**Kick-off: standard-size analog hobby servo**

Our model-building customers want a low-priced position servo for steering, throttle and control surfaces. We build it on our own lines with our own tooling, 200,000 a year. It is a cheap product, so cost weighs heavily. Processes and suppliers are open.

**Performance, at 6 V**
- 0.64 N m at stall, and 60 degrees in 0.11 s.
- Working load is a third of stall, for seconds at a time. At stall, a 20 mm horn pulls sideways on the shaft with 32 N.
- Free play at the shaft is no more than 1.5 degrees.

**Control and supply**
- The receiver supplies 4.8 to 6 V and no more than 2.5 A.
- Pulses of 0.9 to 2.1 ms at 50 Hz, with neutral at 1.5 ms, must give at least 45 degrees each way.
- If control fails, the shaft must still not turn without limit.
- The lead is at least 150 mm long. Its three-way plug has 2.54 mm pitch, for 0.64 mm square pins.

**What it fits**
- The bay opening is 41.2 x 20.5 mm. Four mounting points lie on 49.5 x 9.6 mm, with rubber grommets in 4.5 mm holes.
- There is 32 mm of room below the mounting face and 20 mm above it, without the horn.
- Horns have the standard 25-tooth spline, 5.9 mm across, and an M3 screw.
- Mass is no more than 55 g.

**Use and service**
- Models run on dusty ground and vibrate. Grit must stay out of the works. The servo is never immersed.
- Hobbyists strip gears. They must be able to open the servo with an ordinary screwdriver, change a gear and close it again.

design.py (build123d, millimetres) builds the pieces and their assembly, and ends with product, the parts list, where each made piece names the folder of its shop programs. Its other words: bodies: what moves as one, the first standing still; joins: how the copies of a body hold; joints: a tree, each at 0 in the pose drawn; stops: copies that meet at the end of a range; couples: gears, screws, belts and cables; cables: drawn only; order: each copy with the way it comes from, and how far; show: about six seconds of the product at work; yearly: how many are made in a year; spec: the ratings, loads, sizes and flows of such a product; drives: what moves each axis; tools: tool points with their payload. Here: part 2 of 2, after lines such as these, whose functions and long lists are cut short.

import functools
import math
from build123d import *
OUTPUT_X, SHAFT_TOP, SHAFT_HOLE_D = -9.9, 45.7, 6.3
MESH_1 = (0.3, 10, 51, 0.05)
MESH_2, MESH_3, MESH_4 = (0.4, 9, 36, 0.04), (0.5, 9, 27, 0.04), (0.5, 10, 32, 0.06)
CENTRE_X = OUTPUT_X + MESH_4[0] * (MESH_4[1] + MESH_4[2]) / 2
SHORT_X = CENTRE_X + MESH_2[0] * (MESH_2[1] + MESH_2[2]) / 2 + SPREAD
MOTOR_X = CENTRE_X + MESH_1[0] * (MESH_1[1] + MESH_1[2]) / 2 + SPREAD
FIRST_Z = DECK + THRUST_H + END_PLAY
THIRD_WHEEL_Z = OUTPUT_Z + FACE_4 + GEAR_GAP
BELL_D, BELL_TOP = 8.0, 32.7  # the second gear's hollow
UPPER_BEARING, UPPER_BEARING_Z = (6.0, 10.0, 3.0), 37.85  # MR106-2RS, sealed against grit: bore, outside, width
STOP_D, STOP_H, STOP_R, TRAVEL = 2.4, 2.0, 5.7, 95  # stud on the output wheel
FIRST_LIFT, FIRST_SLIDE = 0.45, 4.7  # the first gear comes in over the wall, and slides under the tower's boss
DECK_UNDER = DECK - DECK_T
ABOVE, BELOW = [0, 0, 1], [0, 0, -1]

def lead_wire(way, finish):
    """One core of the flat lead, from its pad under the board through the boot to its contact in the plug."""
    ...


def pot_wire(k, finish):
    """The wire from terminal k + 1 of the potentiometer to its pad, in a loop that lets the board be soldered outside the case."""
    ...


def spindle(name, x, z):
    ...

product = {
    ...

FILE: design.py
    "bodies": {
        "case": ["Middle case-1"],
        "output": ["Output gear-1", "Upper bearing inner ring-1", "Lower bearing outer ring-1", "Potentiometer shaft-1"],
        "third gear": ["Third gear-1"],
        "second gear": ["Second gear-1"],
        "first gear": ["First gear-1"],
        "rotor": ["Motor shaft-1", "Motor pinion-1"],
    },
    "joins": [
        ["Motor pinion-1", "Motor shaft-1", "press"],
        # Gear pins and bearings also lie captive between floors and shoulders; their light press only locates them.
        ["Centre pin-1", "Middle case-1", "press"],
        ["Short pin-1", "Middle case-1", "press"],
        ["Lower bearing outer ring-1", "Output gear-1", "press"],
        ["Upper bearing outer ring-1", "Top cover-1", "press"],
        ["Control board-1", "Motor-1", "solder"],
    ],
    "joints": [
        {**spindle("output", OUTPUT_X, UPPER_BEARING_Z), "range": [-TRAVEL, TRAVEL]},
        spindle("third gear", CENTRE_X, THIRD_WHEEL_Z),
        spindle("second gear", SHORT_X, BELL_TOP),
        spindle("first gear", CENTRE_X, FIRST_Z),
        spindle("rotor", MOTOR_X, DECK_UNDER),
    ],
    "stops": [{"joint": "output", "at": end, "between": ["Output gear-1", "Top cover-1"]} for end in (-TRAVEL, TRAVEL)],
    "couples": [
        {"follows": "third gear", "drive": "output", "ratio": -MESH_4[2] / MESH_4[1], "between": ["Third gear-1", "Output gear-1"]},
        {"follows": "second gear", "drive": "third gear", "ratio": -MESH_3[2] / MESH_3[1], "between": ["Second gear-1", "Third gear-1"]},
        {"follows": "first gear", "drive": "second gear", "ratio": -MESH_2[2] / MESH_2[1], "between": ["First gear-1", "Second gear-1"]},
        {"follows": "rotor", "drive": "first gear", "ratio": -MESH_1[2] / MESH_1[1], "between": ["Motor pinion-1", "First gear-1"]},
    ],
    # Stall: 4.4 mN m behind the bridge x 195.8 x 0.75 (four greased meshes) = 0.64 N m. Free speed: 18000 rpm / 195.8 = 551 degrees a second.
    # The duty is intermittent, as that of all such servos: a third of stall is the working load, for seconds at a time.
    "drives": [{"joint": "output", "by": ["Motor-1", "Motor shaft-1"], "rated": 0.21, "peak": 0.64, "speed": 545, "brake": False}],
    "tools": [{"on": "Output gear-1", "at": [OUTPUT_X, 0, SHAFT_TOP], "payload_kg": 3.25}],
    # Rail VCC: 4.8 to 6 V, 2 A at stall, from the receiver by the red and brown cores (22 AWG) to J1.
    # Rail +3V3: 3 mA from the regulator U1, for the potentiometer, the gates U2 and the comparators U3.
    # Command: pulses at 50 Hz by the orange core to J1 and U2; 90 degrees a millisecond from 1.5 ms, the neutral that RV2 trims.
    # A receiver's 0.9 to 2.1 ms give 54 degrees each way, 41 short of the stops.
    # Motor: bridge Q1 to Q4 (4 A), driven by U3; its two tags are soldered into the board at M1.
    # The board caps the motor at 2.35 A, within 5%, and throttles it when it stays overloaded; a heating test sets the delay and the lower current.
    # Potentiometer: terminal 1 by the red wire to +3V3, the wiper by the blue, terminal 3 by the brown to FOOT, at RV1's pads 1 to 3.
    # A longer pulse puts plus on the tag at +y; the output turns anticlockwise and the wiper rises.
    # There is no holding brake and no stop button: when the pulses end, the bridge only shorts the motor.
    "cables": [
        lead_wire(1, "#4b403e plastic"), lead_wire(0, "#d23c48 plastic"), lead_wire(-1, "#f59440 plastic"),
        pot_wire(0, "red plastic"), pot_wire(1, "blue plastic"), pot_wire(2, "brown plastic"),
    ],
    # Grease: 0.3 g of plastic-safe synthetic grease (PAO with PTFE, NLGI 2) on both pins, the thrust faces, all four meshes and the lower bearing; the sealed upper one comes greased.
    "order": [
        {"put": ["Middle case-1"]},
        # The first gear is greased and slid under the tower's boss; then the pins go in, with an anvil under the deck.
        {"put": ["First gear-1"], "path": [[0, 0, FIRST_LIFT], [0, -FIRST_SLIDE, 0], [0, 0, 12]]},
        {"put": ["Centre pin-1", "Short pin-1"], "from": ABOVE, "travel": 16},
        {"put": ["Potentiometer-1", "Potentiometer shaft-1"], "from": BELOW, "travel": 34},
        {"put": ["Potentiometer screw-1"], "from": BELOW, "travel": 24},
        {"group": "motor", "steps": [
            {"put": ["Motor-1", "Motor shaft-1"]},
            {"put": ["Motor pinion-1"], "from": ABOVE, "travel": 5}]},
        {"put": ["@motor"], "from": BELOW, "travel": 28},
        {"put": ["Motor screw-1", "Motor screw-2"], "from": ABOVE, "travel": 14},
        # The boot is threaded on the lead, and lead and potentiometer wires are soldered, before board, boot and plug come in together.
        {"put": ["Control board-1", "Boot-1", "Plug-1", "Plug contact-1", "Plug contact-2", "Plug contact-3"], "from": BELOW, "travel": 10},
        # The gears go on greased. The potentiometer's blade is first turned along the case, and the stud points to the lead end.
        {"put": ["Second gear-1"], "from": ABOVE, "travel": 16},
        {"group": "output", "steps": [
            {"put": ["Output gear-1"]},
            {"put": ["Lower bearing inner ring-1", "Lower bearing outer ring-1"], "from": BELOW, "travel": 6}]},
        {"put": ["@output"], "from": ABOVE, "travel": 14},
        {"put": ["Third gear-1"], "from": ABOVE, "travel": 18},
        {"group": "top", "steps": [
            {"put": ["Top cover-1"]},
            {"put": ["Upper bearing inner ring-1", "Upper bearing outer ring-1"], "from": BELOW, "travel": 16}]},
        {"put": ["@top"], "from": ABOVE, "travel": 22},
        # Neutral is trimmed at RV2, with pulses of 1.5 ms, before the bottom cover closes on the boot.
        {"put": ["Bottom cover-1"], "from": BELOW, "travel": 8},
        {"put": [f"Case screw-{k}" for k in range(1, 5)], "from": BELOW, "travel": 34},
    ],
    "show": [
        {"move": {"output": 60}, "seconds": 1.0},
        {"move": {"output": -60}, "seconds": 1.4},
        {"move": {"output": 90}, "seconds": 1.4},
        {"move": {"output": -90}, "seconds": 1.4},
        {"move": {"output": 0}, "seconds": 0.8},
    ],
    "spec": {"grams": 42, "size": [None, None, SHAFT_TOP], "volts": 6, "watts": 12,  # watts at stall
             "loads": [{"joint": "output", "newton_metres": 0.64}]},
}
